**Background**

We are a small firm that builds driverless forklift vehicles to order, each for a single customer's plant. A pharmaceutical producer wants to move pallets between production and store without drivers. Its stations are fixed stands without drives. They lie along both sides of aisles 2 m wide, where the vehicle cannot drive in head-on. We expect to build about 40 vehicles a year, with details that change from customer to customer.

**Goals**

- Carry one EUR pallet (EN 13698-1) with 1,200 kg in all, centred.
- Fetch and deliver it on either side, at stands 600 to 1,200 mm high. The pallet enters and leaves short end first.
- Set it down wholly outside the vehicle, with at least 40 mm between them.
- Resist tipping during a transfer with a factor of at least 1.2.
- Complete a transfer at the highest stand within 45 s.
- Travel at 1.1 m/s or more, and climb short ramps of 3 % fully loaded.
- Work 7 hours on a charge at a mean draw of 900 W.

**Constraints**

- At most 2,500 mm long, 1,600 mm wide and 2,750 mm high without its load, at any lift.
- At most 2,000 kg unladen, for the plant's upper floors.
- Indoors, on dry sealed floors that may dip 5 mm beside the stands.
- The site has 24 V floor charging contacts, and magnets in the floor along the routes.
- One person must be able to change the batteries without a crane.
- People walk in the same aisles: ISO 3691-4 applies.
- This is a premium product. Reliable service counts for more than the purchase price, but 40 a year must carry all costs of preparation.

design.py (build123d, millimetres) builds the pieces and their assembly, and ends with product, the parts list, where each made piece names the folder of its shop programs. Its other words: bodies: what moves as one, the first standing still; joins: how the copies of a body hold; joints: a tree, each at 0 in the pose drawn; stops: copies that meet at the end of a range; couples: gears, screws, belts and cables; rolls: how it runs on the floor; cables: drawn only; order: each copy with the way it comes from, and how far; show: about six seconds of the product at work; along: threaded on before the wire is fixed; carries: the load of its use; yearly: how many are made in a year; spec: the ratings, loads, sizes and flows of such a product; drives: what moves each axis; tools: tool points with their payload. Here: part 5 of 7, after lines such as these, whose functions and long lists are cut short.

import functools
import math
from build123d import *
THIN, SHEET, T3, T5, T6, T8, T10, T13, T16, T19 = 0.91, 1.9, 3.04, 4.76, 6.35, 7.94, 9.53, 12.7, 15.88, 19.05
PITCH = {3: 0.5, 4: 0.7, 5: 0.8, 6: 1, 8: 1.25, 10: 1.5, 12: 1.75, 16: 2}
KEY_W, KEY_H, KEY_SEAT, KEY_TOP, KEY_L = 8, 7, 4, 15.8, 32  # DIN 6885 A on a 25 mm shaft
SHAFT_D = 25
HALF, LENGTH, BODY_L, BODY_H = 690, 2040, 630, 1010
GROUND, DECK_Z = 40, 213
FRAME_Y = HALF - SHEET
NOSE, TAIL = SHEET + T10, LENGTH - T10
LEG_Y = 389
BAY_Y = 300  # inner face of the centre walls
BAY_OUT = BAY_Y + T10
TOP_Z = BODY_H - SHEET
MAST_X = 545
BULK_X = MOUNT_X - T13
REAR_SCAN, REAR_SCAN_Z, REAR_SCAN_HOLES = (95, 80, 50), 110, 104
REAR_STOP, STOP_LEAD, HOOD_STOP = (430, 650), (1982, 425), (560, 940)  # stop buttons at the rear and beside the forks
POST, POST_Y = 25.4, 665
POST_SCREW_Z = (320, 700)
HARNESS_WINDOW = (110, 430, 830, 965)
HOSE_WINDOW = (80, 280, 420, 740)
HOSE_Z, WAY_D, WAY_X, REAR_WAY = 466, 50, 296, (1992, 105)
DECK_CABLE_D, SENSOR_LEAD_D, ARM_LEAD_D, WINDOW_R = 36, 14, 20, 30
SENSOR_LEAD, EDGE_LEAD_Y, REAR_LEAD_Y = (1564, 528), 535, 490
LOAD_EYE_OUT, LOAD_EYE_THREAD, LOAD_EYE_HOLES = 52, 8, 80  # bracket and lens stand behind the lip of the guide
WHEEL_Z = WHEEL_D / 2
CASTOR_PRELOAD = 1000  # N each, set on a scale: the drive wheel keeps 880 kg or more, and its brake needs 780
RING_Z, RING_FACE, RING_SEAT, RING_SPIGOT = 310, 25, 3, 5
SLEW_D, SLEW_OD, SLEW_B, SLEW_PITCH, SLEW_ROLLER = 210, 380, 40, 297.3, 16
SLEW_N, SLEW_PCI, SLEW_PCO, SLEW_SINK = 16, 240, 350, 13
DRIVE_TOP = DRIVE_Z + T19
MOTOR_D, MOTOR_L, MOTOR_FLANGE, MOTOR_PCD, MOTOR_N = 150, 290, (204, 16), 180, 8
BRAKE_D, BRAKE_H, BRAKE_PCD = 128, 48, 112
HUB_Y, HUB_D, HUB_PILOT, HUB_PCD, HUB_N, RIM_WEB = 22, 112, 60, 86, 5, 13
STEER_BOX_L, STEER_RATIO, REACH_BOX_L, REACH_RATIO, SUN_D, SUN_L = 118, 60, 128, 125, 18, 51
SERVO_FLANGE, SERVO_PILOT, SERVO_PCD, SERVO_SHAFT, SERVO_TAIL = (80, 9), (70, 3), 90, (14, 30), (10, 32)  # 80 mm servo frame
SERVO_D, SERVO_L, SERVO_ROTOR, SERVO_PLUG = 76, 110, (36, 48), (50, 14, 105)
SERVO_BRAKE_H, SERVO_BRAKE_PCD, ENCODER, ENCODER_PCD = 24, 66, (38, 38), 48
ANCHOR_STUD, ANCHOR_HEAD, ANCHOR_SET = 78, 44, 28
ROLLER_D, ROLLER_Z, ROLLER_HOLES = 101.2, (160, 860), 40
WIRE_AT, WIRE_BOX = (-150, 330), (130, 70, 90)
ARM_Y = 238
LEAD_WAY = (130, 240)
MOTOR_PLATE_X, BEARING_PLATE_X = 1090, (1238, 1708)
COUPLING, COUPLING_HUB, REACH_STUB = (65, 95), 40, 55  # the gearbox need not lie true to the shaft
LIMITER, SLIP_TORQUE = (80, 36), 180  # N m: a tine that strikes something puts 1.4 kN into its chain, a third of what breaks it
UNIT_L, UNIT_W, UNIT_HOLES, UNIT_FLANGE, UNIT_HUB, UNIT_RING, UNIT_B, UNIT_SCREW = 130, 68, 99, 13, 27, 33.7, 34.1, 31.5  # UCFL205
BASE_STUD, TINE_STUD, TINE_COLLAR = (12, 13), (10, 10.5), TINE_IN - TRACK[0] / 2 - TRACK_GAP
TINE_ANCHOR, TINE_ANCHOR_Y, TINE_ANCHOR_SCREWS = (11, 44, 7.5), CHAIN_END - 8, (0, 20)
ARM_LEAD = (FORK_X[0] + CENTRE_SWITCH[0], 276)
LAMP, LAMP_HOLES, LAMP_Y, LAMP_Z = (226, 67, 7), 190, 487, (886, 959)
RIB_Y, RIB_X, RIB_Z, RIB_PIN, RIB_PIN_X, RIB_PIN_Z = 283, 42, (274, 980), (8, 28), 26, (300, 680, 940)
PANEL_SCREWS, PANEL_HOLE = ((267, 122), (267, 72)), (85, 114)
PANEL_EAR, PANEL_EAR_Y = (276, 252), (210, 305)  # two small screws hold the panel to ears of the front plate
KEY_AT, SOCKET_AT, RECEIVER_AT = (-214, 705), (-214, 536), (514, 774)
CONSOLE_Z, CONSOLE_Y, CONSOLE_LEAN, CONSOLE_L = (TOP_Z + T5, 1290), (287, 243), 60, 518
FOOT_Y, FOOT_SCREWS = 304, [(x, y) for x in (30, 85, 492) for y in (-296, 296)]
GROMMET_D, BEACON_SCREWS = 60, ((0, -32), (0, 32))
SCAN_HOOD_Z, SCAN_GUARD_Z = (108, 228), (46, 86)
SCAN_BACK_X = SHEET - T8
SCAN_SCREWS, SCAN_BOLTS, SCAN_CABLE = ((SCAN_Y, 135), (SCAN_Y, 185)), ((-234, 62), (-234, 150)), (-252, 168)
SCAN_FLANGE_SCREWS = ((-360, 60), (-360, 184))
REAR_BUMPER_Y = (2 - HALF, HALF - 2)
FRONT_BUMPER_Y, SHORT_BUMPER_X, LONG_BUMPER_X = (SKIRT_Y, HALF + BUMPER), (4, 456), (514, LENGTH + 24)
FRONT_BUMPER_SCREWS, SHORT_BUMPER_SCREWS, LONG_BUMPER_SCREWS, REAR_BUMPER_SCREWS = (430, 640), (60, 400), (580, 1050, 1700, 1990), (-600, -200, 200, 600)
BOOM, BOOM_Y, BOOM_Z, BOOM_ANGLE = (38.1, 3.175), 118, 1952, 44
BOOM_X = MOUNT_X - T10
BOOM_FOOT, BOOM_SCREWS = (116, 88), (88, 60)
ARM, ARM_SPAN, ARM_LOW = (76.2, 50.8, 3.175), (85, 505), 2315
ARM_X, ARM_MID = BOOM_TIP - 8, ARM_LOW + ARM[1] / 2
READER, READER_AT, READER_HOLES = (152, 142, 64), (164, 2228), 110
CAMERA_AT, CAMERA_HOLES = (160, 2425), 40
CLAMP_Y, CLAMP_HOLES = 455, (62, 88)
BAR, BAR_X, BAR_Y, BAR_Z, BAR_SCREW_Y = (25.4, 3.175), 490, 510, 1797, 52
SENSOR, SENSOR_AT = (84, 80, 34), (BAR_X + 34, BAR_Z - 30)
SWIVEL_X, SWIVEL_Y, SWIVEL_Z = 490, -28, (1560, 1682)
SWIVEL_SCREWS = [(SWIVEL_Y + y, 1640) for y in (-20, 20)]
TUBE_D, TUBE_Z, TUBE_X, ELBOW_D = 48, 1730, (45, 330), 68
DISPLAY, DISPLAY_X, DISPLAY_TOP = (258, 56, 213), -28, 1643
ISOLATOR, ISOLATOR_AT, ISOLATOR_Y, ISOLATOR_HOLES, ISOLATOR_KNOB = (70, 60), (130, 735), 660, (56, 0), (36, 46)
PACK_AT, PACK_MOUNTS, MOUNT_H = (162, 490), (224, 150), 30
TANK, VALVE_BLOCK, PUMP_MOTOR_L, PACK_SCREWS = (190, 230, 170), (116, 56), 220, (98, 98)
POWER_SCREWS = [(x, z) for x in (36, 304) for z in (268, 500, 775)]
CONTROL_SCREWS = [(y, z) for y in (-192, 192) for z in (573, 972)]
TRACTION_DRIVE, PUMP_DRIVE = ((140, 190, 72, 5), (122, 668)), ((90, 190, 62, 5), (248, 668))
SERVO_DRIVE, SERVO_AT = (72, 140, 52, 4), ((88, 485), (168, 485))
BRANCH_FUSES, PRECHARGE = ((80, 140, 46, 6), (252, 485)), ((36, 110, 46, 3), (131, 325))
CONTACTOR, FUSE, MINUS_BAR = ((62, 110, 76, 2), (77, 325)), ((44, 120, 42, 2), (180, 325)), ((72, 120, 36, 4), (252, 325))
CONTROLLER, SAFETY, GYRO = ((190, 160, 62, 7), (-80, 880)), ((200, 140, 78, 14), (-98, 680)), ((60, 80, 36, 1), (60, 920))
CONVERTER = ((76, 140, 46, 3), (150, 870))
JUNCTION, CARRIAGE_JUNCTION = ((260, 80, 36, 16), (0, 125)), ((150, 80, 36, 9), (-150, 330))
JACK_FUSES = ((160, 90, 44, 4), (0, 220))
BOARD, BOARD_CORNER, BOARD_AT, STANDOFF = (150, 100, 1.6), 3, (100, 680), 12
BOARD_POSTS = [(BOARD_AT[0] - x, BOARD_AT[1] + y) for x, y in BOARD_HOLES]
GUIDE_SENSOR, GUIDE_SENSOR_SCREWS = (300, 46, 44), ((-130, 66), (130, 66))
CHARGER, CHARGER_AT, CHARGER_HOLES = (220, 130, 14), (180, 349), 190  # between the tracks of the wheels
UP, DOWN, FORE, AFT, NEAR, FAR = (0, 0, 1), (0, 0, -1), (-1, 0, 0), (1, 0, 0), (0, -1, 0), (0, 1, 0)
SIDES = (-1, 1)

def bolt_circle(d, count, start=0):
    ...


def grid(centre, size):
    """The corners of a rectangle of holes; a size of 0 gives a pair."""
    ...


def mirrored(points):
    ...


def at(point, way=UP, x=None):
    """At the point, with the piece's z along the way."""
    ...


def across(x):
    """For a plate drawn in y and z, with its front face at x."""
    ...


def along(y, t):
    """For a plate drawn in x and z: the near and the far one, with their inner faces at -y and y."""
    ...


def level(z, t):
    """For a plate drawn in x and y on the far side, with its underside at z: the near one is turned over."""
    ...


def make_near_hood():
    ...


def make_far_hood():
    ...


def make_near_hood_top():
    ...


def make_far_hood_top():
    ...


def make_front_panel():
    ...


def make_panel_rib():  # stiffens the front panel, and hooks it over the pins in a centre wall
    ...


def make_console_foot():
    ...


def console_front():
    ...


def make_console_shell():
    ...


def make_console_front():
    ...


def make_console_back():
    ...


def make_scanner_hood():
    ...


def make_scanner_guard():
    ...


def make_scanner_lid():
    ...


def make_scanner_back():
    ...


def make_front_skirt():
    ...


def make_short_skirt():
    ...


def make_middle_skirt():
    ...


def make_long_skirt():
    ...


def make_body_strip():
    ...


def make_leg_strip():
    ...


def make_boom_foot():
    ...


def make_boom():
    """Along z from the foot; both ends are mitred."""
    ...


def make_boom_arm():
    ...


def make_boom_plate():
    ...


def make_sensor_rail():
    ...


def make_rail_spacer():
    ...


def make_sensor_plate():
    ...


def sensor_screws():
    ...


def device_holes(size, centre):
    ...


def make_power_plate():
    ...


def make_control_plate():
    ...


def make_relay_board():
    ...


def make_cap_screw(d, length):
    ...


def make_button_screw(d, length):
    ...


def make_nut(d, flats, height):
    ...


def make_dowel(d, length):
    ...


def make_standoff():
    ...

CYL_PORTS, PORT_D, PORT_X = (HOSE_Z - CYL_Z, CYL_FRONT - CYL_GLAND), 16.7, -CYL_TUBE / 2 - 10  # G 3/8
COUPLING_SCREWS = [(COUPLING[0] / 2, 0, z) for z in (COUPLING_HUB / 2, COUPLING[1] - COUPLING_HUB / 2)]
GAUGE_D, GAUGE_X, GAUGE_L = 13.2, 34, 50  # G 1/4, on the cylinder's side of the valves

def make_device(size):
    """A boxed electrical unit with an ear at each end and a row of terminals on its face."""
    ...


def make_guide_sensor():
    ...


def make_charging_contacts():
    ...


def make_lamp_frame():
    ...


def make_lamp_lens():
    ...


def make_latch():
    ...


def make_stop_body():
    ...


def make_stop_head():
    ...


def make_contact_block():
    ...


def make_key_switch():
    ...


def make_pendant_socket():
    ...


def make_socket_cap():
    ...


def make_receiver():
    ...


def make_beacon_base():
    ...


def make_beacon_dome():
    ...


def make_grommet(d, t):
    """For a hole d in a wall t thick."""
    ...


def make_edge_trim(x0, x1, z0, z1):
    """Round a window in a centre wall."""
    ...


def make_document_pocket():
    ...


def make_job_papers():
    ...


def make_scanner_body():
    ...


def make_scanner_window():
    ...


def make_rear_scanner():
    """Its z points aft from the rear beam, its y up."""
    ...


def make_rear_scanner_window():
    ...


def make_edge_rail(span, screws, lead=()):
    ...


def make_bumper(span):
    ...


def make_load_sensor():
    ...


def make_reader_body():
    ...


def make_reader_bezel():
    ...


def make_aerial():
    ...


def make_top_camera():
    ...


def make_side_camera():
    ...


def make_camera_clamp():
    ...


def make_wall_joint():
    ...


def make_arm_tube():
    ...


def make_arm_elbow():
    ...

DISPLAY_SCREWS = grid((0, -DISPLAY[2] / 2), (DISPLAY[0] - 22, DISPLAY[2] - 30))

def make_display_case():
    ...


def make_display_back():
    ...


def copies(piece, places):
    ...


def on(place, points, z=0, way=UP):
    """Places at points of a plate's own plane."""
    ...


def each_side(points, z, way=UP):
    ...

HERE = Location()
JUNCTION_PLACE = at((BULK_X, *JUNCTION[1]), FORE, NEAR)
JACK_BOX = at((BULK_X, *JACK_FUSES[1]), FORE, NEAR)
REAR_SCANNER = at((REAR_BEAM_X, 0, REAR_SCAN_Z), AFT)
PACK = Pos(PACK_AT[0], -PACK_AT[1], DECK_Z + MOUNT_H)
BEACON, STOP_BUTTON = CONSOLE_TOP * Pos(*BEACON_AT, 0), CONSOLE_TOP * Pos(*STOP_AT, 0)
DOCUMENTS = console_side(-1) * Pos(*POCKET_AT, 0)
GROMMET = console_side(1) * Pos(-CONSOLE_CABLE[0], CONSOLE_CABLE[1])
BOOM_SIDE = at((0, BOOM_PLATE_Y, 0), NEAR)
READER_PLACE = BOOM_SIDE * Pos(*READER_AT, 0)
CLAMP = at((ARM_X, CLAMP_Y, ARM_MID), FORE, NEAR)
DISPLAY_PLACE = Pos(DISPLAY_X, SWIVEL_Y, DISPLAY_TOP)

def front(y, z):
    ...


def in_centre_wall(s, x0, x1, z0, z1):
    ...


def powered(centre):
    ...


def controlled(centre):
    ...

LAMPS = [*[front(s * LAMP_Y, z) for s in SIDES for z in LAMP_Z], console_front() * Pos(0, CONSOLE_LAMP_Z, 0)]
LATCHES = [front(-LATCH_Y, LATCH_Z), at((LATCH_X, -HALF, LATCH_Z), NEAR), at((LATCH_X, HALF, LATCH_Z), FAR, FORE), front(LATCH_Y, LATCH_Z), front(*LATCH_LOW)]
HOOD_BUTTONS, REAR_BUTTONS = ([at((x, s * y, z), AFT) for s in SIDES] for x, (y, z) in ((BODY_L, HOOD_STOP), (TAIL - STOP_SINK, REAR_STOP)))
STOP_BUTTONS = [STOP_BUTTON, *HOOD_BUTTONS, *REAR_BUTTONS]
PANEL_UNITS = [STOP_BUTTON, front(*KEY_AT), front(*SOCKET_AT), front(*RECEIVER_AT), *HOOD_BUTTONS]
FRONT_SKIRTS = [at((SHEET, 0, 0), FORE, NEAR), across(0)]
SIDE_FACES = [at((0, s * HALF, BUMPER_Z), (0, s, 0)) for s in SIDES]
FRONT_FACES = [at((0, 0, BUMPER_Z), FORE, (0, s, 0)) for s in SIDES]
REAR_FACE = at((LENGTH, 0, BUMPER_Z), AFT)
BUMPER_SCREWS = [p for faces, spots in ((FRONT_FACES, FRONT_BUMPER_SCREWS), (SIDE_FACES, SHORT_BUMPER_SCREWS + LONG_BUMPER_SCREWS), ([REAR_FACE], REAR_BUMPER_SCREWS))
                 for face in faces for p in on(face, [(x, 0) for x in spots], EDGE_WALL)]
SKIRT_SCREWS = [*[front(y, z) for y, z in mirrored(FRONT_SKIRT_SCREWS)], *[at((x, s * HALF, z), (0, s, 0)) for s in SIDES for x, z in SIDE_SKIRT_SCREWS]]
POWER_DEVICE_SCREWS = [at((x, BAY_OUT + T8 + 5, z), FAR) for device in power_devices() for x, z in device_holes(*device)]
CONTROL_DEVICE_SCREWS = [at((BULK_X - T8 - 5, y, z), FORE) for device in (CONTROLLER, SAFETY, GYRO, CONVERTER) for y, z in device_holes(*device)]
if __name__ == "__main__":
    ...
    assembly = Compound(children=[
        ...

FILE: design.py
        *copies(make_cap_screw(8, 80), on(PACK, grid((0, 0), PACK_SCREWS), TANK[2] + VALVE_BLOCK[1] + 10)),  # Pump screw
        *copies(make_cap_screw(8, 16), on(PACK, grid((0, 0), PACK_MOUNTS), 6)),  # Tank screw
        along(BAY_OUT, T8)[1] * make_power_plate(),  # Power plate-1
        across(BULK_X - T8) * make_control_plate(),  # Control plate-1
        *copies(make_cap_screw(6, 16), [*[at((x, BAY_OUT + T8, z), FAR) for x, z in POWER_SCREWS], *[controlled(p) for p in CONTROL_SCREWS]]),  # Plate screw
        powered(TRACTION_DRIVE[1]) * make_device(TRACTION_DRIVE[0]),  # Traction inverter-1
        powered(PUMP_DRIVE[1]) * make_device(PUMP_DRIVE[0]),  # Pump controller-1
        *copies(make_device(SERVO_DRIVE), [powered(c) for c in SERVO_AT]),  # Servo controller
        powered(BRANCH_FUSES[1]) * make_device(BRANCH_FUSES[0]),  # Branch fuse box-1
        powered(PRECHARGE[1]) * make_device(PRECHARGE[0]),  # Precharge unit-1
        controlled(CONVERTER[1]) * make_device(CONVERTER[0]),  # Converter-1
        powered(CONTACTOR[1]) * make_device(CONTACTOR[0]),  # Main contactor-1
        powered(FUSE[1]) * make_device(FUSE[0]),  # Main fuse-1
        powered(MINUS_BAR[1]) * make_device(MINUS_BAR[0]),  # Minus bar-1
        controlled(CONTROLLER[1]) * make_device(CONTROLLER[0]),  # Vehicle controller-1
        controlled(SAFETY[1]) * make_device(SAFETY[0]),  # Safety controller-1
        controlled(GYRO[1]) * make_device(GYRO[0]),  # Gyroscope-1
        JUNCTION_PLACE * make_device(JUNCTION[0]),  # Junction box-1
        *copies(make_cap_screw(5, 12), [at((BULK_X - 5, y, z), FORE) for y, z in device_holes(*JUNCTION)]),  # Junction box screw
        JACK_BOX * make_device(JACK_FUSES[0]),  # Jack fuse box-1
        *copies(make_cap_screw(5, 12), on(JACK_BOX, device_holes(JACK_FUSES[0], (0, 0)), 5)),  # Jack fuse box screw
        *copies(make_cap_screw(5, 12), POWER_DEVICE_SCREWS + CONTROL_DEVICE_SCREWS),  # Device screw
        *copies(make_standoff(), [controlled(p) for p in BOARD_POSTS]),  # Standoff
        controlled(BOARD_AT) * Pos(0, 0, STANDOFF) * make_relay_board(),  # Relay board-1
        *copies(make_cap_screw(3, 6), [controlled(p) * Pos(0, 0, STANDOFF + BOARD[2]) for p in BOARD_POSTS]),  # Board screw
        across(NOSE) * make_guide_sensor(),  # Magnet guidance sensor-1
        at((*CHARGER_AT, GROUND), DOWN) * make_charging_contacts(),  # Charging contacts-1
        *copies(make_cap_screw(6, 16), on(across(NOSE), GUIDE_SENSOR_SCREWS, 8)),  # Guidance sensor screw
        *copies(make_button_screw(6, 12), on(HERE, grid(CHARGER_AT, (CHARGER_HOLES, 0)), GROUND - 4, DOWN)),  # Charging contact screw
        *copies(make_grommet(WAY_D, T13), [*[at((BULK_X, y, HOSE_Z), FORE) for y in (0, WIRE_AT[0])], *[at((x + T13, -LEAD_WAY[0], LEAD_WAY[1]), AFT) for x in (MOTOR_PLATE_X, BEARING_PLATE_X[0])]]),  # Plate grommet
        *copies(make_grommet(WAY_D, T8), [at((x, s * LEG_Y, z), (0, -s, 0)) for x, z in ((WAY_X, WHEEL_Z), REAR_WAY) for s in SIDES]),  # Leg grommet
        *copies(make_grommet(WAY_D, T10), [at((WAY_X, s * BAY_Y, WHEEL_Z), (0, -s, 0)) for s in SIDES]),  # Centre wall grommet
        Pos(*CHARGER_AT, DECK_Z) * make_grommet(DECK_CABLE_D, T10),  # Deck grommet-1
        *copies(make_grommet(SENSOR_LEAD_D, T10), each_side([SENSOR_LEAD, STOP_LEAD], DECK_Z)),  # Sensor grommet
        *copies(make_grommet(ARM_LEAD_D, T19), [at((ARM_LEAD[0], s * ARM_Y, ARM_LEAD[1]), (0, -s, 0)) for s in SIDES]),  # Arm grommet
        *copies(make_edge_trim(*HARNESS_WINDOW), [in_centre_wall(s, *HARNESS_WINDOW) for s in SIDES]),  # Harness edge trim
        in_centre_wall(-1, *HOSE_WINDOW) * make_edge_trim(*HOSE_WINDOW),  # Hose edge trim-1

        HERE * make_near_hood(),  # Near hood-1
        HERE * make_far_hood(),  # Far hood-1
        level(TOP_Z, SHEET)[0] * make_near_hood_top(),  # Near hood top-1
        level(TOP_Z, SHEET)[1] * make_far_hood_top(),  # Far hood top-1
        *copies(make_button_screw(6, 10), [at((BODY_L, s * POST_Y, z), AFT) for s in SIDES for z in POST_SCREW_Z]),  # Hood screw
        across(0) * make_front_panel(),  # Front panel-1
        *copies(make_panel_rib(), along(RIB_Y, T3)),  # Panel rib
        *copies(make_dowel(*RIB_PIN), [at((RIB_PIN_X, s * (BAY_OUT - 0.5), z), (0, -s, 0)) for s in SIDES for z in RIB_PIN_Z]),  # Panel pin
        *copies(make_button_screw(8, 12), [front(*p) for p in PANEL_SCREWS]),  # Panel screw
        *copies(make_button_screw(5, 10), [front(*p) for p in mirrored([PANEL_EAR])]),  # Small panel screw
        *copies(make_latch(), LATCHES),  # Latch
        *copies(make_lamp_frame(), LAMPS),  # Signal lamp
        *copies(make_lamp_lens(), LAMPS),  # Signal lamp lens
        *copies(make_button_screw(4, 6), [p for lamp in LAMPS for p in on(lamp, grid((0, 0), (LAMP_HOLES, 0)), -SHEET, DOWN)]),  # Lamp screw
        *copies(make_button_screw(4, 8), on(BEACON, BEACON_SCREWS, -SHEET, DOWN)),  # Beacon screw
        Pos(0, 0, TOP_Z) * make_console_foot(),  # Console foot-1
        HERE * make_console_shell(),  # Console shell-1
        console_front() * Pos(0, 0, -SHEET) * make_console_front(),  # Console front-1
        at((CONSOLE_L - SHEET, 0, CONSOLE_Z[0]), AFT) * make_console_back(),  # Console back-1
        *copies(make_button_screw(5, 12), on(HERE, FOOT_SCREWS, CONSOLE_Z[0])),  # Console screw
        BEACON * make_beacon_base(),  # Beacon base-1
        BEACON * make_beacon_dome(),  # Beacon dome-1
        *copies(make_stop_body(), STOP_BUTTONS),  # Emergency stop button body
        *copies(make_stop_head(), STOP_BUTTONS),  # Emergency stop button head
        front(*KEY_AT) * make_key_switch(),  # Main switch-1
        front(*SOCKET_AT) * make_pendant_socket(),  # Pendant socket-1
        front(*SOCKET_AT) * make_socket_cap(),  # Pendant socket cap-1
        front(*RECEIVER_AT) * make_receiver(),  # Infrared receiver-1
        *copies(make_nut(22, 26, 6), [p * at((0, 0, -t), DOWN) for units, t in ((PANEL_UNITS, SHEET), (REAR_BUTTONS, T3)) for p in units]),  # Panel nut
        *copies(make_contact_block(), STOP_BUTTONS),  # Emergency stop contacts
        PANEL_UNITS[1] * make_contact_block(),  # Main switch contacts-1
        GROMMET * make_grommet(GROMMET_D, SHEET),  # Console grommet-1
        DOCUMENTS * make_document_pocket(),  # Document pocket-1
        DOCUMENTS * make_job_papers(),  # Job papers-1
        across(SCAN_BACK_X) * make_scanner_back(),  # Scanner back plate-1
        Pos(0, 0, SCAN_HOOD_Z[0]) * make_scanner_hood(),  # Scanner hood-1
        Pos(0, 0, SCAN_GUARD_Z[0]) * make_scanner_guard(),  # Scanner guard-1
        Pos(0, 0, SCAN_HOOD_Z[1] - SHEET) * make_scanner_lid(),  # Scanner lid-1
        HERE * make_scanner_body(),  # Safety scanner-1
        HERE * make_scanner_window(),  # Safety scanner window-1
        *copies(make_cap_screw(6, 16), on(across(NOSE), SCAN_BOLTS)),  # Scanner housing screw
        *copies(make_cap_screw(6, 25), on(across(NOSE), SCAN_SCREWS)),  # Scanner screw
        *copies(make_button_screw(6, 16), [at((SCAN_BACK_X, y, z), FORE) for y, z in SCAN_FLANGE_SCREWS]),  # Scanner flange screw
        REAR_SCANNER * make_rear_scanner(),  # Rear scanner-1
        REAR_SCANNER * make_rear_scanner_window(),  # Rear scanner window-1
        *copies(make_cap_screw(6, 12), on(REAR_SCANNER, grid((0, 0), (REAR_SCAN_HOLES, 0)), 6)),  # Rear scanner screw
        *copies(make_front_skirt(), FRONT_SKIRTS),  # Front skirt
        *copies(make_short_skirt(), along(FRAME_Y, SHEET)),  # Short skirt
        *copies(make_middle_skirt(), along(FRAME_Y, SHEET)),  # Middle skirt
        *copies(make_long_skirt(), along(FRAME_Y, SHEET)),  # Long skirt
        *copies(make_button_screw(6, 10), SKIRT_SCREWS),  # Skirt screw
        *copies(make_body_strip(), along(HALF, T3)),  # Body rub strip
        *copies(make_leg_strip(), along(FRAME_Y, T3)),  # Leg rub strip
        *copies(make_edge_rail(FRONT_BUMPER_Y, FRONT_BUMPER_SCREWS, [EDGE_LEAD_Y]), FRONT_FACES),  # Front bumper rail
        *copies(make_edge_rail(SHORT_BUMPER_X, SHORT_BUMPER_SCREWS), SIDE_FACES),  # Short bumper rail
        *copies(make_edge_rail(LONG_BUMPER_X, LONG_BUMPER_SCREWS), SIDE_FACES),  # Long bumper rail
        REAR_FACE * make_edge_rail(REAR_BUMPER_Y, REAR_BUMPER_SCREWS, [REAR_LEAD_Y]),  # Rear bumper rail-1
        *copies(make_bumper(FRONT_BUMPER_Y), FRONT_FACES),  # Front bumper
        *copies(make_bumper(SHORT_BUMPER_X), SIDE_FACES),  # Short bumper
        *copies(make_bumper(LONG_BUMPER_X), SIDE_FACES),  # Long bumper
        REAR_FACE * make_bumper(REAR_BUMPER_Y),  # Rear bumper-1
        *copies(make_button_screw(6, 12), BUMPER_SCREWS),  # Bumper screw

        across(BOOM_X) * make_boom_foot(),  # Boom foot-1
        at((BOOM_X, BOOM_Y, BOOM_Z), (-math.cos(math.radians(BOOM_ANGLE)), 0, math.sin(math.radians(BOOM_ANGLE))), (math.sin(math.radians(BOOM_ANGLE)), 0, math.cos(math.radians(BOOM_ANGLE)))) * make_boom(),  # Boom-1
        at((ARM_X, ARM_SPAN[0], ARM_MID), FAR) * make_boom_arm(),  # Boom arm-1
        at((0, ARM_SPAN[0], 0), NEAR) * make_boom_plate(),  # Boom plate-1
        *copies(make_cap_screw(8, 25), [at((BOOM_X, y, z), FORE) for y, z in grid((BOOM_Y, BOOM_Z - 4), BOOM_SCREWS)]),  # Boom screw
        READER_PLACE * make_reader_body(),  # Code reader-1
        READER_PLACE * make_reader_bezel(),  # Code reader bezel-1
        READER_PLACE * make_aerial(),  # Aerial-1
        at((CAMERA_AT[0], ARM_SPAN[0], CAMERA_AT[1]), FAR) * make_top_camera(),  # Top camera-1
        *copies(make_cap_screw(6, 20), [*on(BOOM_SIDE, grid((READER_AT[0] - 50, READER_AT[1]), (0, READER_HOLES)), -T10, DOWN), *on(BOOM_SIDE, grid(CAMERA_AT, (0, CAMERA_HOLES)))]),  # Camera screw
        CLAMP * make_side_camera(),  # Side camera-1
        at((ARM_X, CLAMP_Y, ARM_MID), AFT) * make_camera_clamp(),  # Camera clamp-1
        *copies(make_cap_screw(8, 80), on(CLAMP, grid((0, 0), CLAMP_HOLES), ARM[0] / 2 + 16)),  # Clamp screw
        at((BAR_X, 0, BAR_Z), NEAR) * make_sensor_rail(),  # Sensor rail-1
        *copies(make_sensor_plate(), along(BAR_Y, T3)),  # Sensor plate
        *copies(make_rail_spacer(), [at((MAST_X, s * BAR_SCREW_Y, BAR_Z), FORE) for s in SIDES]),  # Rail spacer
        *copies(make_cap_screw(8, 55), [at((BAR_X + BAR[0] / 2 - BAR[1], s * BAR_SCREW_Y, BAR_Z), FORE) for s in SIDES]),  # Rail screw
        *copies(make_load_sensor(), along(BAR_Y + T3, SENSOR[2])),  # Load overhang sensor
        *copies(make_cap_screw(4, 12), [at((x, s * BAR_Y, z), (0, -s, 0)) for s in SIDES for x, z in sensor_screws()]),  # Sensor screw
        Pos(0, SWIVEL_Y, 0) * make_wall_joint(),  # Support arm joint-1
        at((TUBE_X[0], SWIVEL_Y, TUBE_Z), AFT) * make_arm_tube(),  # Support arm tube-1
        Pos(0, SWIVEL_Y, 0) * make_arm_elbow(),  # Support arm elbow-1
        *copies(make_cap_screw(8, 20), [at((MAST_X - 12, y, z), FORE) for y, z in SWIVEL_SCREWS]),  # Support arm screw
        DISPLAY_PLACE * make_display_case(),  # Panel computer-1
        DISPLAY_PLACE * make_display_back(),  # Panel computer back-1
        *copies(make_button_screw(4, 8), [DISPLAY_PLACE * at((x, -DISPLAY[1] / 2 - 3, z), NEAR) for x, z in DISPLAY_SCREWS]),  # Computer back screw
        *copies(make_cap_screw(6, 16), on(DISPLAY_PLACE, grid((0, 0), (108, 0)), 6)),  # Computer screw
    ])


# ================================================================ product
YELLOW, TEAL, BLACK = "#e6cf1a paint", "#0d5a66 paint", "#1c1d1f paint"
S355, S235 = "structural steel S355", "mild steel S235"

def made(material, finish, *names):
    return {name: {"folder": name.lower().replace(" ", "_"), "material": material, "finish": finish} for name in names}


def standard(size, *names, lock="thread lock"):
    return {name: {"bought": f"{size}, with {lock}"} for name in names}


def unit(description, material, finish, grams, **more):
    return {"bought": description, "material": material, "finish": finish, "grams": grams, **more}


def tapped(d, points, way, depth, pitch=None, male=False):
    return [{"male": male, "d": d, "pitch": pitch or PITCH[d], "from": list(p), "to": list(Vector(p) + Vector(way) * depth)} for p in points]


def stud(d, length, pitch=None, z=0):
    return tapped(d, [(0, 0, z)], DOWN, length, pitch, True)


def lifted(points, z=0):
    return [(x, y, z) for x, y in points]


def n(name, *numbers):
    return [f"{name}-{k}" for k in numbers]


def run(name, last, first=1):
    return n(name, *range(first, last + 1))


def one(*names):
    return [f"{name}-1" for name in names]


def joined(how, first, *others):
    return [[first, other, how] for other in others]


def put(names, way=UP, travel=60):
    return {"put": [names] if isinstance(names, str) else names, "from": list(way), "travel": travel}


def led(names, *path):
    return {"put": [names] if isinstance(names, str) else names, "path": [list(move) for move in path]}


def group(name, *steps):
    return {"group": name, "steps": list(steps)}


def side(s):
    return (0, s, 0)


def hinge(name, carrier, moves, point, axis, **more):
    return {"name": name, "type": "hinge", "on": carrier, "moves": moves, "at": list(point), "axis": list(axis), **more}


def slide(name, carrier, moves, point, axis, ends, **more):
    return {"name": name, "type": "slide", "on": carrier, "moves": moves, "at": list(point), "axis": list(axis), "range": list(ends), **more}


GEARBOX = "helical-bevel wheel gearbox 30:1, 400 N m, with taper roller bearings and lip seal, oil filled"
TRACTION_MOTOR = "AC traction motor 24 V 1.5 kW, 3000 rpm, 4.8 N m, 13 N m peak, with a stub for the encoder"
SERVO_MOTOR = "brushless servo motor 24 V 400 W, 3000 rpm, 1.27 N m, 3.8 N m peak, 80 mm flange"
STEERING_GEARBOX = f"planetary gearbox {STEER_RATIO}:1, three stages, 110 N m, 176 N m peak, keyed shaft 25, with bearings and seals"
REACH_GEARBOX = f"planetary gearbox {REACH_RATIO}:1, three stages, 260 N m, 416 N m peak, keyed shaft 25, with bearings and seals"
SLEWING = "bolted crossed roller bearing 210 x 380 x 40, static 281 kN"
LIFT_CYLINDER = "hydraulic cylinder 63/35 x 510, long neck, eye ends for 30 mm pins, 180 bar"
CASTOR = f"sprung swivel castor, top plate 135 x 110, 150 x 50 polyurethane, 900 kg; 20 N/mm, 10 of travel each way, preload screw set to {CASTOR_PRELOAD} N"
FLOOR_JACK = ("slanted electric outrigger, a linear actuator with guided ram and foot: gear motor 24 V 300 W, stroke 75, 15 mm/s, 6 kN driving, 8 kN peak, 25 kN static on the foot, "
              "self-locking lead screw, CANopen, with stroke sensor, raised switch and a two-channel load switch that closes at 500 N")
FLANGE_UNIT = "two-bolt flange bearing UCFL205 with set screw, bore 25"
POWER_PACK = "hydraulic power pack with brushless AC motor 24 V 2.2 kW, 9 l/min, 6 l tank, with a relief valve sealed at 130 bar, seat valve and proportional lowering valve"
TRACTION_BATTERY = "valve-regulated gel traction battery 12 V 375 Ah, six cells 93 x 158 in a steel tray, with insulated links and poles and a 250 A fuse in its plus pole"
SIGNAL_LAMP, WARNING_BEACON = "flat LED signal lamp 24 V 3 W, smoked lens", "LED warning beacon 24 V 5 W, amber"
STOP_UNIT = "mushroom emergency stop for a 22 mm hole, latching, two channels of 10 A, with a clip-on tail"
SWITCH_UNIT = "selector switch 22 mm, off - automatic - manual, 10 A, with a clip-on tail"
SOCKET_UNIT, SCANNER_UNIT = "panel socket 22 mm, 8 poles, for the hand pendant", "safety laser scanner 24 V 6 W, 180 degrees, 3 m field"
REAR_SCANNER_UNIT = "compact safety laser scanner 24 V 4 W, 3 m field"
READER_UNIT, ARM_UNIT, COMPUTER = "code reader with radio 24 V 8 W", "support arm system 48 mm: wall joint, tube and elbow", "panel computer 12 inch, 24 V 25 W"
BUMPERS = (("Front", FRONT_BUMPER_Y), ("Short", SHORT_BUMPER_X), ("Long", LONG_BUMPER_X), ("Rear", REAR_BUMPER_Y))

PIECES = {
    **made(S355, YELLOW, "Deck", "Leg outer wall", "Leg inner wall", "Leg floor", "Front plate", "Rear plate", "Rear beam", "Bulkhead", "Centre wall", "Drive ledge",
           "Inner wheel cheek", "Outer wheel cheek", "Near upright", "Far upright", "Lower mast mount", "Upper mast mount", "Mast cross bar", "Mast head plate", "Mast column", "Cylinder lug",
           "Cylinder saddle", "Ring lug", "Lifting eye"),
    **made(S235, YELLOW, "Latch keeper", "Top rail", "Corner post", "Shoulder ring", "Wheel arch", "Pallet rest", "Pallet guide face", "Near pallet guide side",
           "Far pallet guide side", "Charger seat", "Battery guide", "Bar seat", "Isolator plate", "Stop post", "Mast chain plate", "Mast side rail",
           "Mast side tab", "Front skirt", "Short skirt", "Middle skirt", "Long skirt", "Boom foot", "Boom", "Boom arm", "Boom plate", "Sensor rail", "Sensor plate", "Rail spacer"),
    **made(S235, TEAL, "Near hood", "Far hood", "Near hood top", "Far hood top", "Front panel", "Panel rib", "Console foot", "Console shell", "Console front", "Console back", "Scanner back plate",
           "Scanner hood", "Scanner guard", "Scanner lid"),
    **made(S355, BLACK, "Carriage arm", "Carriage back", "Carriage tie", "Carriage gusset", "Carriage box plate", "Chain bracket", "Reach motor plate", "Bearing plate", "Fork seat", "Carriage chain plate", "Drive plate"),
    **made(S355, BLACK, "Fork base", "Fork spine", "Spine cover", "Fork end block", "Tine"),
    **made("wear steel 450 HB", BLACK, "Fork track"),
    **made("wear steel 450 HB", "bright steel", "Mast wear strip"),
    **made(S235, "zinc steel", "Pallet sensor bracket", "Steering stop", "Steering stop bush", "Mast stop", "Fork stop", "Crosshead guide bar", "Axle cap", "Battery stop", "Battery bar",
           "Wheel spacer", "Wheel sleeve", "Sheave spacer", "Pinion end washer"),
    **made("steel C45", "grey paint", "Load wheel hub", "Drive wheel rim"),
    **made("steel C45", "blackened steel", "Sheave", "Steering ring gear", "Reach gear", "Reach shaft"),
    **made("steel C45", "bright steel", "Rack"),
    **made("alloy steel 42CrMo4", "blackened steel", "Load axle", "Foot pin", "Sheave pin", "Pinion pin", "Steering pinion", "Fork pinion"),
    **made("aluminium 5052-H32", "#dcdcd8 paint", "Body rub strip", "Leg rub strip"),
    **made("aluminium 5052-H32", "aluminium", "Power plate", "Control plate", "Rating plate"),
    **made("aluminium 6063-T6", "#77787a paint", "Cable duct"),
    **made("acetal (POM)", "white plastic", "Crosshead roller"),
    **made("PA12", "dark grey plastic", "Gear guard"),
    **made("FR4", "green", "Relay board"),
    **standard("ISO4017 M16x30", "Axle bolt", "Mast bolt"), **standard("ISO4017 M12x35", "Lifting eye bolt"), **standard("ISO4762 M12x55", "Stop bush screw"),
    **standard("ISO4762 M12x45", "Ring gear screw"), **standard("ISO4762 M12x40", "Drive plate screw", "Outer ring screw"),
    **standard("ISO4762 M12x30", "Shaft bearing screw"), **standard("ISO4762 M12x25", "Wheel screw", "Fork screw"), **standard("ISO4762 M10x65", "Motor screw"),
    **standard("ISO4762 M10x35", "Roller screw"), **standard("ISO4762 M10x25", "Steering stop screw", "Pinion end screw"), **standard("ISO4762 M10x20", "Castor screw"),
    **standard("ISO4762 M8x80", "Clamp screw", "Pump screw"), **standard("ISO4762 M8x70", "Fork stop screw"), **standard("ISO4762 M8x55", "Rail screw", "Battery screw"),
    **standard("ISO4762 M8x25", "Steering gearbox screw", "Mast stop screw", "Reach gearbox screw", "Boom screw"), **standard("ISO4762 M8x20", "Support arm screw", "Floor jack screw"),
    **standard("ISO4762 M8x16", "Tank screw", "Battery bar screw"), **standard("ISO4762 M6x60", "Brake screw"), **standard("ISO4762 M6x50", "Guide bar screw"),
    **standard("ISO4762 M6x25", "Scanner screw"), **standard("ISO4762 M6x20", "Camera screw", "Servo motor screw"),
    **standard("ISO4762 M6x12", "Rear scanner screw"), **standard("ISO4762 M5x16", "Isolator screw"), **standard("ISO4762 M4x30", "Reach brake screw"), **standard("ISO4762 M3x8", "Motor encoder screw"),
    **standard("ISO4762 M6x16", "Encoder screw", "Plate screw", "Guidance sensor screw", "Scanner housing screw", "Computer screw", "Gear guard screw"),
    **standard("ISO4762 M5x30", "Tension screw"), **standard("ISO4762 M5x12", "Device screw", "Junction box screw", "Carriage box screw", "Jack fuse box screw", "Battery socket screw", lock="nylon patch"),
    **standard("ISO4762 M4x25", "Switch screw", "Fork sensor screw"), **standard("ISO4762 M4x12", "Sensor screw"), **standard("ISO4762 M3x6", "Board screw"),
    **standard("ISO7380 M8x12", "Panel screw"), **standard("ISO7380 M6x12", "Bracket screw", "Duct screw", "Bumper screw", "Charging contact screw", "Roller rail screw"),
    **standard("ISO7380 M6x10", "Skirt screw", "Hood screw"),
    **standard("ISO7380 M6x16", "Scanner flange screw"), **standard("ISO7380 M5x10", "Energy chain screw", "Small panel screw"), **standard("ISO7380 M5x12", "Console screw"), **standard("ISO7380 M4x6", "Lamp screw"),
    **standard("ISO7380 M4x8", "Beacon screw", lock="nylon patch"),
    "Computer back screw": {"bought": "ISO7380 M4x8", "finish": "zinc steel"},
    "Fork dowel": {"bought": "ISO2338 8x24"}, "Panel pin": {"bought": "ISO2338 8x28"},
    **standard("ISO10642 M5x20", "Rack screw"), **standard("ISO10642 M5x16", "Tine anchor screw"),
    **standard("ISO4026 M6x8", "Gear set screw"), **standard("ISO4026 M6x6", "Bearing set screw"), **standard("ISO4026 M6x16", "Coupling set screw"),
    **standard("ISO4026 M8x16", "Tine pin"), **standard("ISO4032 M16", "Anchor nut"),
    "Key": unit("parallel key DIN6885 A 8 x 7 x 32, steel C45", "steel C45", "bright steel", 13),
    "Large circlip": unit("retaining ring DIN 471 for a 30 mm shaft", "spring steel", "blackened spring steel", 3.2),
    "Small circlip": unit("retaining ring DIN 471 for a 16 mm shaft", "spring steel", "blackened spring steel", 0.7),
    "Pinion bush": unit("sintered bronze bush 16 x 22 x 25", "sintered bronze SINT-A50, oil-soaked", "bronze, brass-coloured", 30),
    "Eye bolt": unit("eye bolt DIN580 M12, 340 kg, steel C15E", "steel", YELLOW, 170, threads=stud(12, 20)),
    "Standoff": unit("brass board pillar M3, 12 high, with a 6 mm stud", "brass", "brass", 2.5, threads=stud(3, 6) + tapped(3, [(0, 0, STANDOFF)], DOWN, 7)),
    "Panel nut": unit("panel nut M22 x 1.5", "pa6", "grey plastic", 4, threads=tapped(22, [(0, 0, 0)], UP, 6, 1.5)),
    "Pallet sensor nut": unit("panel nut M18 x 1", "brass", "nickel", 6, threads=tapped(18, [(0, 0, 0)], UP, 4, 1)),
    "Wheel bearing outer ring": unit("ball bearing 6208-2RS, 40 x 80 x 18, static 19 kN", "bearing steel", "ground steel", 250),
    "Wheel bearing inner ring": unit("ball bearing 6208-2RS, 40 x 80 x 18, static 19 kN", "bearing steel", "ground steel", 120),
    "Sheave bearing outer ring": unit("ball bearing 6206-2RS, 30 x 62 x 16, static 11.2 kN", "bearing steel", "ground steel", 135),
    "Sheave bearing inner ring": unit("ball bearing 6206-2RS, 30 x 62 x 16, static 11.2 kN", "bearing steel", "ground steel", 65),
    "Tyre": unit("polyurethane tread 250 x 80, 93 Shore A, bonded to a 200 mm rim, 2000 kg", "polyurethane", "#b5651d plastic", 1770),
    "Castor plate": unit(CASTOR, "steel", "zinc steel", 1500), "Castor fork": unit(CASTOR, "steel", "zinc steel", 2300),
    "Castor wheel": unit(CASTOR, "polyurethane", "#b5651d plastic", 2400),
    "Floor jack case": unit(FLOOR_JACK, "steel", "zinc steel", 8200), "Floor jack ram": unit(FLOOR_JACK, "steel", "chrome", 3400),
    "Slewing bearing outer ring": unit(SLEWING, "bearing steel", "ground steel", 11895),
    "Slewing bearing inner ring": unit(SLEWING, "bearing steel", "ground steel", 9405, threads=tapped(12, lifted(bolt_circle(SLEW_PCI, SLEW_N)), UP, SLEW_B)),
    "Gearbox casing": unit(GEARBOX, "cast iron", "#3d4144 paint", 19000, threads=tapped(10, lifted(bolt_circle(MOTOR_PCD, MOTOR_N, 22.5), RING_Z), DOWN, 17)),
    "Gearbox input pinion": unit(GEARBOX, "steel", "ground steel", 300), "Gearbox layshaft": unit(GEARBOX, "steel", "ground steel", 2900),
    "Gearbox output hub": unit(GEARBOX, "steel", "ground steel", 4800, threads=tapped(12, [(x, HUB_Y, z) for x, z in bolt_circle(HUB_PCD, HUB_N)], FAR, 13)),
    "Traction motor stator": unit(TRACTION_MOTOR, "steel", BLACK, 15000, threads=tapped(6, lifted(bolt_circle(BRAKE_PCD, 3), MOTOR_L), DOWN, 15)),
    "Traction motor rotor": unit(TRACTION_MOTOR, "steel", "ground steel", 6500),
    "Traction brake": unit("spring-applied brake 16 N m, 24 V 30 W, bore 20, 128 x 48", "steel", "zinc steel", 3400, threads=tapped(3, lifted(bolt_circle(ENCODER_PCD, 2), BRAKE_H), DOWN, 8)),
    "Steering gearbox casing": unit(STEERING_GEARBOX, "steel", "blackened steel", 2100, threads=tapped(6, lifted(bolt_circle(SERVO_PCD, 4, 90), STEER_BOX_L), DOWN, 12)),
    "Steering gearbox shaft": unit(STEERING_GEARBOX, "steel", "ground steel", 1400, threads=tapped(10, [(0, 0, RING_Z - DRIVE_TOP)], UP, 22)),
    "Steering gearbox sun": unit(STEERING_GEARBOX, "steel", "ground steel", 150),
    "Servo motor stator": unit(SERVO_MOTOR, "steel", BLACK, 1900, threads=tapped(4, lifted(bolt_circle(SERVO_BRAKE_PCD, 3, 90), SERVO_L), DOWN, 10)
                               + tapped(3, lifted(bolt_circle(ENCODER_PCD, 2), SERVO_L), DOWN, 8)),
    "Servo motor rotor": unit(SERVO_MOTOR, "steel", "ground steel", 520),
    "Motor encoder": unit("absolute multi-turn safety encoder, 17 bit, two outputs, 5 V, blind hollow shaft 10", "aluminium", "aluminium", 90),
    "Reach brake": unit("spring-applied brake 0.5 N m, 24 V 11 W, bore 10, 76 x 24", "steel", "zinc steel", 600, threads=tapped(3, lifted(bolt_circle(ENCODER_PCD, 2), SERVO_BRAKE_H), DOWN, 8)),
    "Proximity switch": unit("inductive proximity switch 24 V, flat, 8 mm range", "pbt", "#e8731a plastic", 60),
    **{name: unit("inductive proximity switch 24 V, M12 x 1, 4 mm range, with lock nut", "brass", "nickel", 30, threads=tapped(12, [(0, 0, 0)], UP, 30, 1, True)) for name in ("Centre switch", "Tine switch")},
    "Fork sensor": unit("laser distance sensor 24 V, flat, 0.02 to 2 m, beam along or across", "pbt", "black plastic", 60),
    "Load pressure sensor": unit("safety pressure transducer 250 bar, two channels, G 1/4", "stainless steel", "stainless steel", 110, threads=stud(GAUGE_D, 12, 1.337)),
    "Head buffer": unit("rubber buffer 22 x 16 with stud M6", "rubber", "black rubber", 14, threads=stud(6, 15)),
    "Energy chain end": unit("end bracket for an energy chain 28 x 40, radius 100, with strain relief", "pa6", "black plastic", 25),
    "Roller shim": unit("shim plates for a combined roller, a pack of 2 mm", "steel", "bright steel", 53),
    "Rack shim": unit("shim rings 5 x 15, a pack of 1 mm", "steel", "bright steel", 1.2),
    "Reach coupling": unit(f"jaw coupling size 28, 160 N m, 320 N m peak, with a friction torque limiter set to {SLIP_TORQUE} N m, bores 25 with keyways, steel hubs", "steel", "blackened steel", 2300,
                           threads=tapped(6, COUPLING_SCREWS, FORE, COUPLING[0] / 2 - KEY_TOP)),
    "Lift cylinder barrel": unit(LIFT_CYLINDER, "steel", "grey paint", 9400, threads=tapped(PORT_D, [(PORT_X, 0, z) for z in CYL_PORTS], AFT, 12, 1.337)),
    "Lift cylinder rod": unit(LIFT_CYLINDER, "steel, hard chromed", "chrome", 6900),
    "Burst valve": unit("hose burst valve G 3/8, 20 l/min", "steel", "zinc steel", 90, threads=stud(PORT_D, 10, 1.337)),
    "Cylinder breather": unit("breather plug G 3/8", "brass", "brass", 30, threads=stud(PORT_D, 10, 1.337)),
    "Chain anchor": unit("leaf chain anchor bolt M16 for BL 444, with pin", "steel", "zinc steel", 240, threads=stud(16, ANCHOR_STUD)),
    "Combined roller": unit("combined roller bearing 101.2, bolt-on, static 95 kN radial and 36 kN axial", "bearing steel", "ground steel", 2100,
                            threads=tapped(10, lifted(grid((0, 0), (ROLLER_HOLES, ROLLER_HOLES))), UP, 16)),
    "Height encoder": unit("draw-wire encoder 2 m, absolute, CANopen, 24 V", "aluminium", "aluminium", 900),
    "Wire stud": unit("hexagon stud M8 x 63 with eye, for the draw wire", "steel", "zinc steel", 70, threads=stud(8, 11)),
    "Reach gearbox casing": unit(REACH_GEARBOX, "steel", "blackened steel", 6400, threads=tapped(6, lifted(bolt_circle(SERVO_PCD, 4, 45), REACH_BOX_L), DOWN, 12)),
    "Reach gearbox shaft": unit(REACH_GEARBOX, "steel", "ground steel", 1500), "Reach gearbox sun": unit(REACH_GEARBOX, "steel", "ground steel", 150),
    "Shaft bearing housing": unit(FLANGE_UNIT, "cast iron", "green paint", 535),
    "Shaft bearing inner ring": unit(FLANGE_UNIT, "bearing steel", "ground steel", 86, threads=tapped(6, [(0, UNIT_RING / 2, UNIT_SCREW)], NEAR, (UNIT_RING - SHAFT_D) / 2)),
    "Base roller": unit("cam roller 34.7 x 15 on needle bearings, short stud M12, with thrust pad, 12 kN", "bearing steel", "ground steel", 122, threads=stud(*BASE_STUD)),
    "Tine roller": unit("cam roller 34.7 x 15 on needle bearings, short stud M10 with collar, with thrust pad, 9 kN", "bearing steel", "ground steel", 129, threads=stud(*TINE_STUD)),
    "Shaft bearing washer": unit("plain washer for M12, 13 x 24 x 2.5, 300 HV", "steel", "zinc steel", 6.3),
    "Gear guard washer": unit("wide washer for M6, 6.4 x 18 x 1.6, DIN 9021", "steel", "zinc steel", 2.8),
    "Pinion shim": unit("hardened shim rings 16 x 30, a pack of 1.5 mm", "steel", "bright steel", 6),
    "Tension shim": unit("shim rings 5 x 9, a pack of 6 mm", "steel", "bright steel", 2),
    "Base roller shim": unit("shim rings 12 x 22, a pack of 1 mm", "steel", "bright steel", 2),
    "Tine roller shim": unit("shim rings 10 x 22, a pack of 1 mm", "steel", "bright steel", 2.3),
    "Chain sprocket": unit("idler sprocket for chain 05B, 16 teeth, on a ball bearing, stud M8", "steel", "blackened steel", 65, threads=stud(8, 12)),
    "Base chain anchor": unit("chain end block for 05B, tapped M5 along the chain", "steel", "zinc steel", 20, threads=tapped(5, [(0, 0, 0)], UP, 24)),
    "Tine chain anchor": unit("chain end block for 05B, two holes M5 across the chain", "steel", "zinc steel", 28, threads=tapped(5, lifted(grid((0, 0), TINE_ANCHOR_SCREWS)), UP, TINE_ANCHOR[2])),
    "Pallet": unit("EUR pallet 1200 x 800, EN 13698-1", "pine", "pine", 22000, prop=True),
    "Job papers": unit("job papers A4", "paper", "white", 60, prop=True),
    "Battery": unit(TRACTION_BATTERY, "steel", BLACK, 165000), "Battery link cover": unit(TRACTION_BATTERY, "pp", "yellow plastic", 1200),
    "Battery roller rail": unit("roller rail 30 x 20 x 324 with end stop, seven steel rollers on needle bearings, 50 kg each", "steel", "zinc steel", 670),
    "Battery isolator": unit("battery isolator 250 A, rotary, lockable", "pbt", "red plastic", 480, threads=tapped(5, lifted(grid((0, 0), ISOLATOR_HOLES)), DOWN, 10)),
    "Rubber mount": unit("rubber buffer mount 40 x 30 M8, stud and tapped hole", "rubber", "black rubber", 75, threads=stud(8, 9) + tapped(8, [(0, 0, MOUNT_H)], DOWN, 12)),
    "Oil tank": unit(POWER_PACK, "steel", BLACK, 9000, threads=tapped(8, lifted(grid((0, 0), PACK_SCREWS), TANK[2]), DOWN, 18)),
    "Pump and valve block": unit(POWER_PACK, "aluminium", "aluminium", 4200, threads=tapped(GAUGE_D, [(GAUGE_X, VALVE_BLOCK[0] / 2, VALVE_BLOCK[1] / 2)], NEAR, 13, 1.337)),
    "Pump motor": unit(POWER_PACK, "steel", BLACK, 9800),
    "Traction inverter": unit("AC motor controller 24 V 200 A, CANopen, safe torque off", "aluminium", "dark grey plastic", 1900),
    "Pump controller": unit("AC pump motor controller 24 V 200 A, CANopen, safe torque off", "aluminium", "dark grey plastic", 1200),
    "Servo controller": unit("brushless servo controller 24 V 50 A, CANopen, safe torque off, with brake output", "aluminium", "#2a5db0 paint", 550),
    "Converter": unit("DC/DC converter 24 V to 24 V 240 W, isolated, with 15 A fuse", "aluminium", "aluminium", 600),
    "Main contactor": unit("DC contactor 250 A, coil 24 V 12 W, with mirror contact", "pbt", "black plastic", 640),
    "Precharge unit": unit("precharge unit 24 V, 2 ohm, which closes the contactor at 90 % of the battery's voltage", "aluminium", "aluminium", 190),
    "Branch fuse box": unit("fuse box on two bus bars, 2 x 50 A, 60 A and 15 A", "pbt", "black plastic", 320),
    "Jack fuse box": unit("fuse box 24 V 80 A with a plus and a minus bar, four fuses of 15 A and four two-pole sockets for 20 A", "pbt", "black plastic", 420),
    "Main fuse": unit("fuse holder with strip fuse 200 A", "pbt", "black plastic", 180),
    "Battery plug": unit("two-pole battery plug 320 A, keyed, latching, touch-proof", "pc", "red plastic", 260),
    "Battery socket": unit("two-pole panel socket 320 A for a battery plug, keyed, touch-proof", "pc", "red plastic", 220),
    "Minus bar": unit("covered bus bar 250 A, four studs M8", "pbt", "black plastic", 380),
    "Vehicle controller": unit("vehicle controller 24 V 20 W, CANopen and Ethernet", "aluminium", "grey paint", 1500),
    "Safety controller": unit("modular safety controller 24 V 8 W, two channels, with speed monitor and CANopen", "pc", "yellow plastic", 1000),
    "Junction box": unit("junction box 24 V, sixteen M8 sockets", "pa6", "black plastic", 480),
    "Carriage junction box": unit("sensor junction box 24 V, nine M8 sockets", "pa6", "black plastic", 280),
    "Gyroscope": unit("yaw rate gyroscope 24 V, CANopen", "aluminium", "aluminium", 250),
    "Magnet guidance sensor": unit("floor magnet sensor bar 24 V 3 W, CANopen", "aluminium", "black plastic", 900),
    "Charging contacts": unit("charging contact plate 100 A, two poles, with blocking diode", "pa6", "copper", 1100),
    "Latch": unit("flush slide latch, snap-in, for a 60 x 18 cut-out", "pa6", "black plastic", 22),
    "Signal lamp": unit(SIGNAL_LAMP, "aluminium", "#8b9090 paint", 190, threads=tapped(4, lifted(grid((0, 0), (LAMP_HOLES, 0))), UP, LAMP[2] - 1.5)),
    "Signal lamp lens": unit(SIGNAL_LAMP, "pc", "#454746 plastic", 30),
    "Beacon base": unit(WARNING_BEACON, "pc", "#c8480c plastic", 130, threads=tapped(4, lifted(BEACON_SCREWS), UP, 8)),
    "Beacon dome": unit(WARNING_BEACON, "pc", "#ff9a1a plastic", 70),
    "Emergency stop button body": unit(STOP_UNIT, "pa6", "black plastic", 14, threads=stud(22, 12.5, 1.5, -0.5)),
    "Emergency stop button head": unit(STOP_UNIT, "pa6", "red plastic", 14),
    "Main switch": unit(SWITCH_UNIT, "pa6", "black plastic", 30, threads=stud(22, 12.5, 1.5, -0.5)),
    "Emergency stop contacts": unit(STOP_UNIT, "pa6", "grey plastic", 28), "Main switch contacts": unit(SWITCH_UNIT, "pa6", "grey plastic", 28),
    "Pendant socket": unit(SOCKET_UNIT, "brass", "nickel", 90, threads=stud(22, 20, 1.5, -0.5) + tapped(44, [(0, 0, 7)], DOWN, 6, 1.5)),
    "Pendant socket cap": unit("screw cap M44 x 1.5 for the pendant socket", "pa6", "#2b3436 plastic", 10, threads=stud(44, 6, 1.5, 7)),
    "Infrared receiver": unit("infrared data receiver 24 V, M22", "pc", "#b9bbb4 plastic", 25, threads=stud(22, 18, 1.5, -0.5)),
    **{f"{place} grommet": unit(f"open grommet for a {d} mm hole in a {wall:.0f} mm wall", "rubber", "black rubber", grams) for place, d, wall, grams in (
        ("Console", GROMMET_D, SHEET, 9), ("Plate", WAY_D, T13, 12), ("Leg", WAY_D, T8, 10), ("Centre wall", WAY_D, T10, 10), ("Deck", DECK_CABLE_D, T10, 7),
        ("Sensor", SENSOR_LEAD_D, T10, 2.5), ("Arm", ARM_LEAD_D, T19, 5.5))},
    "Harness edge trim": unit("rubber edge trim for 10 mm plate, a ring of 860", "rubber", "black rubber", 58),
    "Hose edge trim": unit("rubber edge trim for 10 mm plate, a ring of 990", "rubber", "black rubber", 67),
    "Document pocket": unit("document pocket A4, on elastic foam tape", "ps", "#e4e4de plastic", 280),
    "Safety scanner": unit(SCANNER_UNIT, "aluminium", BLACK, 1100, threads=tapped(6, [(SCAN_BACK_X, y, z) for y, z in SCAN_SCREWS], FORE, 12)),
    "Safety scanner window": unit(SCANNER_UNIT, "pc", "black plastic", 100),
    "Rear scanner": unit(REAR_SCANNER_UNIT, "aluminium", BLACK, 600), "Rear scanner window": unit(REAR_SCANNER_UNIT, "pc", "black plastic", 70),
    **{f"{place} bumper": unit(f"safety edge 30 x 30 x {b - a}, two channels", "rubber", "black rubber", round(0.65 * (b - a))) for place, (a, b) in BUMPERS},
    **{f"{place} bumper rail": unit(f"aluminium rail 18 x 8 x {b - a} for a safety edge", "aluminium", "aluminium", round(0.18 * (b - a))) for place, (a, b) in BUMPERS},
    "Pallet sensor": unit("photoelectric sensor 24 V, M18 nose", "pbt", "black plastic", 25, threads=stud(18, LOAD_EYE_THREAD, 1)),
    "Load overhang sensor": unit("photoelectric sensor 24 V, metal case", "zinc", "#c62a22 paint", 380, threads=tapped(4, lifted(sensor_screws()), UP, SENSOR[2])),
    "Code reader": unit(READER_UNIT, "aluminium", "#c9cacd paint", 1100, threads=tapped(6, lifted(grid((-50, 0), (0, READER_HOLES))), UP, 12)),
    "Code reader bezel": unit(READER_UNIT, "pc", "#1b1a4e plastic", 40), "Aerial": unit(READER_UNIT, "abs", "black plastic", 20),
    "Top camera": unit("camera with lens 24 V 5 W, Ethernet", "aluminium", BLACK, 900, threads=tapped(6, lifted(grid((0, 0), (0, CAMERA_HOLES))), UP, 12)),
    "Side camera": unit("camera 24 V 4 W, Ethernet, on half a tube clamp", "aluminium", BLACK, 850),
    "Camera clamp": unit("half tube clamp for 76 x 51", "aluminium", BLACK, 420, threads=tapped(8, lifted(grid((0, 0), CLAMP_HOLES), 3), UP, ARM[0] / 2 + 7)),
    "Support arm joint": unit(ARM_UNIT, "aluminium", "#26272b paint", 1500), "Support arm tube": unit(ARM_UNIT, "aluminium", "#d2d3d1 paint", 350),
    "Support arm elbow": unit(ARM_UNIT, "aluminium", "#26272b paint", 600),
    "Panel computer": unit(COMPUTER, "aluminium", BLACK, 2600, threads=tapped(6, lifted(grid((0, 0), (108, 0))), DOWN, 12) + tapped(4, [(x, -DISPLAY[1] / 2, z) for x, z in DISPLAY_SCREWS], FAR, 8)),
    "Panel computer back": unit(COMPUTER, "aluminium", "#d6d2cf paint", 380),
    "Cable clip": unit("conduit clip 18 with stud M5", "pa6", "grey plastic", 8, threads=stud(5, 8)),
}

for name in ("Panel screw", "Small panel screw", "Scanner flange screw", "Clamp screw", "Lifting eye bolt"):
    PIECES[name]["finish"] = "zinc steel"
for name in ("Near upright", "Far upright"):
    PIECES[name]["inside"] = "blackened steel"  # the rollers' tracks are masked, and stay mill scale under grease

ENDS, PLACES = ("near", "far"), ("front", "rear")
# The rollers and sprockets turn on their studs and pin, the castors give on their springs, and the latches, the main switch and the stop button are worked by hand.
BODIES = {
    "chassis": one("Bulkhead"),
    "steered unit": one("Slewing bearing inner ring", "Steering ring gear", "Gearbox casing", "Traction motor stator", "Traction brake", "Steering stop bush", "Stop bush screw")
    + run("Ring gear screw", SLEW_N) + run("Motor screw", MOTOR_N) + run("Brake screw", 3) + n("Motor encoder", 3) + n("Motor encoder screw", 5, 6),
    "drive wheel": one("Gearbox output hub", "Drive wheel rim") + n("Tyre", 3) + run("Wheel screw", HUB_N),
    "layshaft": one("Gearbox layshaft"),
    "traction rotor": one("Traction motor rotor", "Gearbox input pinion"),
    "steering pinion": one("Steering gearbox shaft", "Steering pinion", "Key", "Gear set screw", "Pinion end washer", "Pinion end screw"),
    "steering rotor": one("Servo motor rotor", "Steering gearbox sun"),
    "reach rotor": n("Servo motor rotor", 2) + one("Reach gearbox sun"),
    "ram": one("Lift cylinder rod", "Sheave pin") + run("Sheave bearing inner ring", 4) + run("Sheave spacer", 6) + run("Crosshead roller", 2) + n("Large circlip", 3, 4),
    "carriage": one("Carriage back", "Carriage tie", "Chain bracket", "Reach motor plate", "Wire stud", "Reach gearbox casing", "Reach brake", "Carriage chain plate", "Carriage junction box") + run("Carriage arm", 2)
    + run("Centre switch", 2) + run("Tine switch", 4) + run("Arm grommet", 2) + run("Fork sensor", 3) + run("Fork sensor screw", 6) + n("Energy chain end", 2) + n("Energy chain screw", 3, 4)
    + run("Carriage box plate", 2) + n("Plate grommet", 3, 4) + n("Chain anchor", 3, 4) + n("Anchor nut", 3, 4, 7, 8)
    + n("Servo motor stator", 2) + run("Servo motor screw", 8, 5) + run("Reach brake screw", 3) + n("Motor encoder", 2) + n("Motor encoder screw", 3, 4)
    + run("Bearing plate", 2) + run("Fork seat", 2) + run("Combined roller", 4) + run("Roller screw", 16) + run("Reach gearbox screw", 4) + run("Shaft bearing housing", 2)
    + run("Fork base", 2) + run("Base roller", 24) + run("Base roller shim", 24)
    + [copy for name in ("Fork screw", "Gear guard washer", "Gear guard screw", "Pinion shim") for copy in run(name, 8)]
    + [copy for name in ("Shaft bearing screw", "Shaft bearing washer", "Fork spine", "Spine cover", "Fork end block", "Fork stop", "Fork stop screw", "Tension screw", "Tension shim",
                         "Base chain anchor", "Gear guard", "Pinion pin", "Small circlip", "Roller shim", "Fork dowel", "Carriage box screw", "Carriage gusset") for copy in run(name, 4)],
    "reach shaft": one("Reach shaft", "Reach gearbox shaft", "Reach coupling") + run("Reach gear", 2) + run("Shaft bearing inner ring", 2) + run("Key", 5, 2) + n("Gear set screw", 2, 3)
    + run("Bearing set screw", 2) + run("Coupling set screw", 2),
}
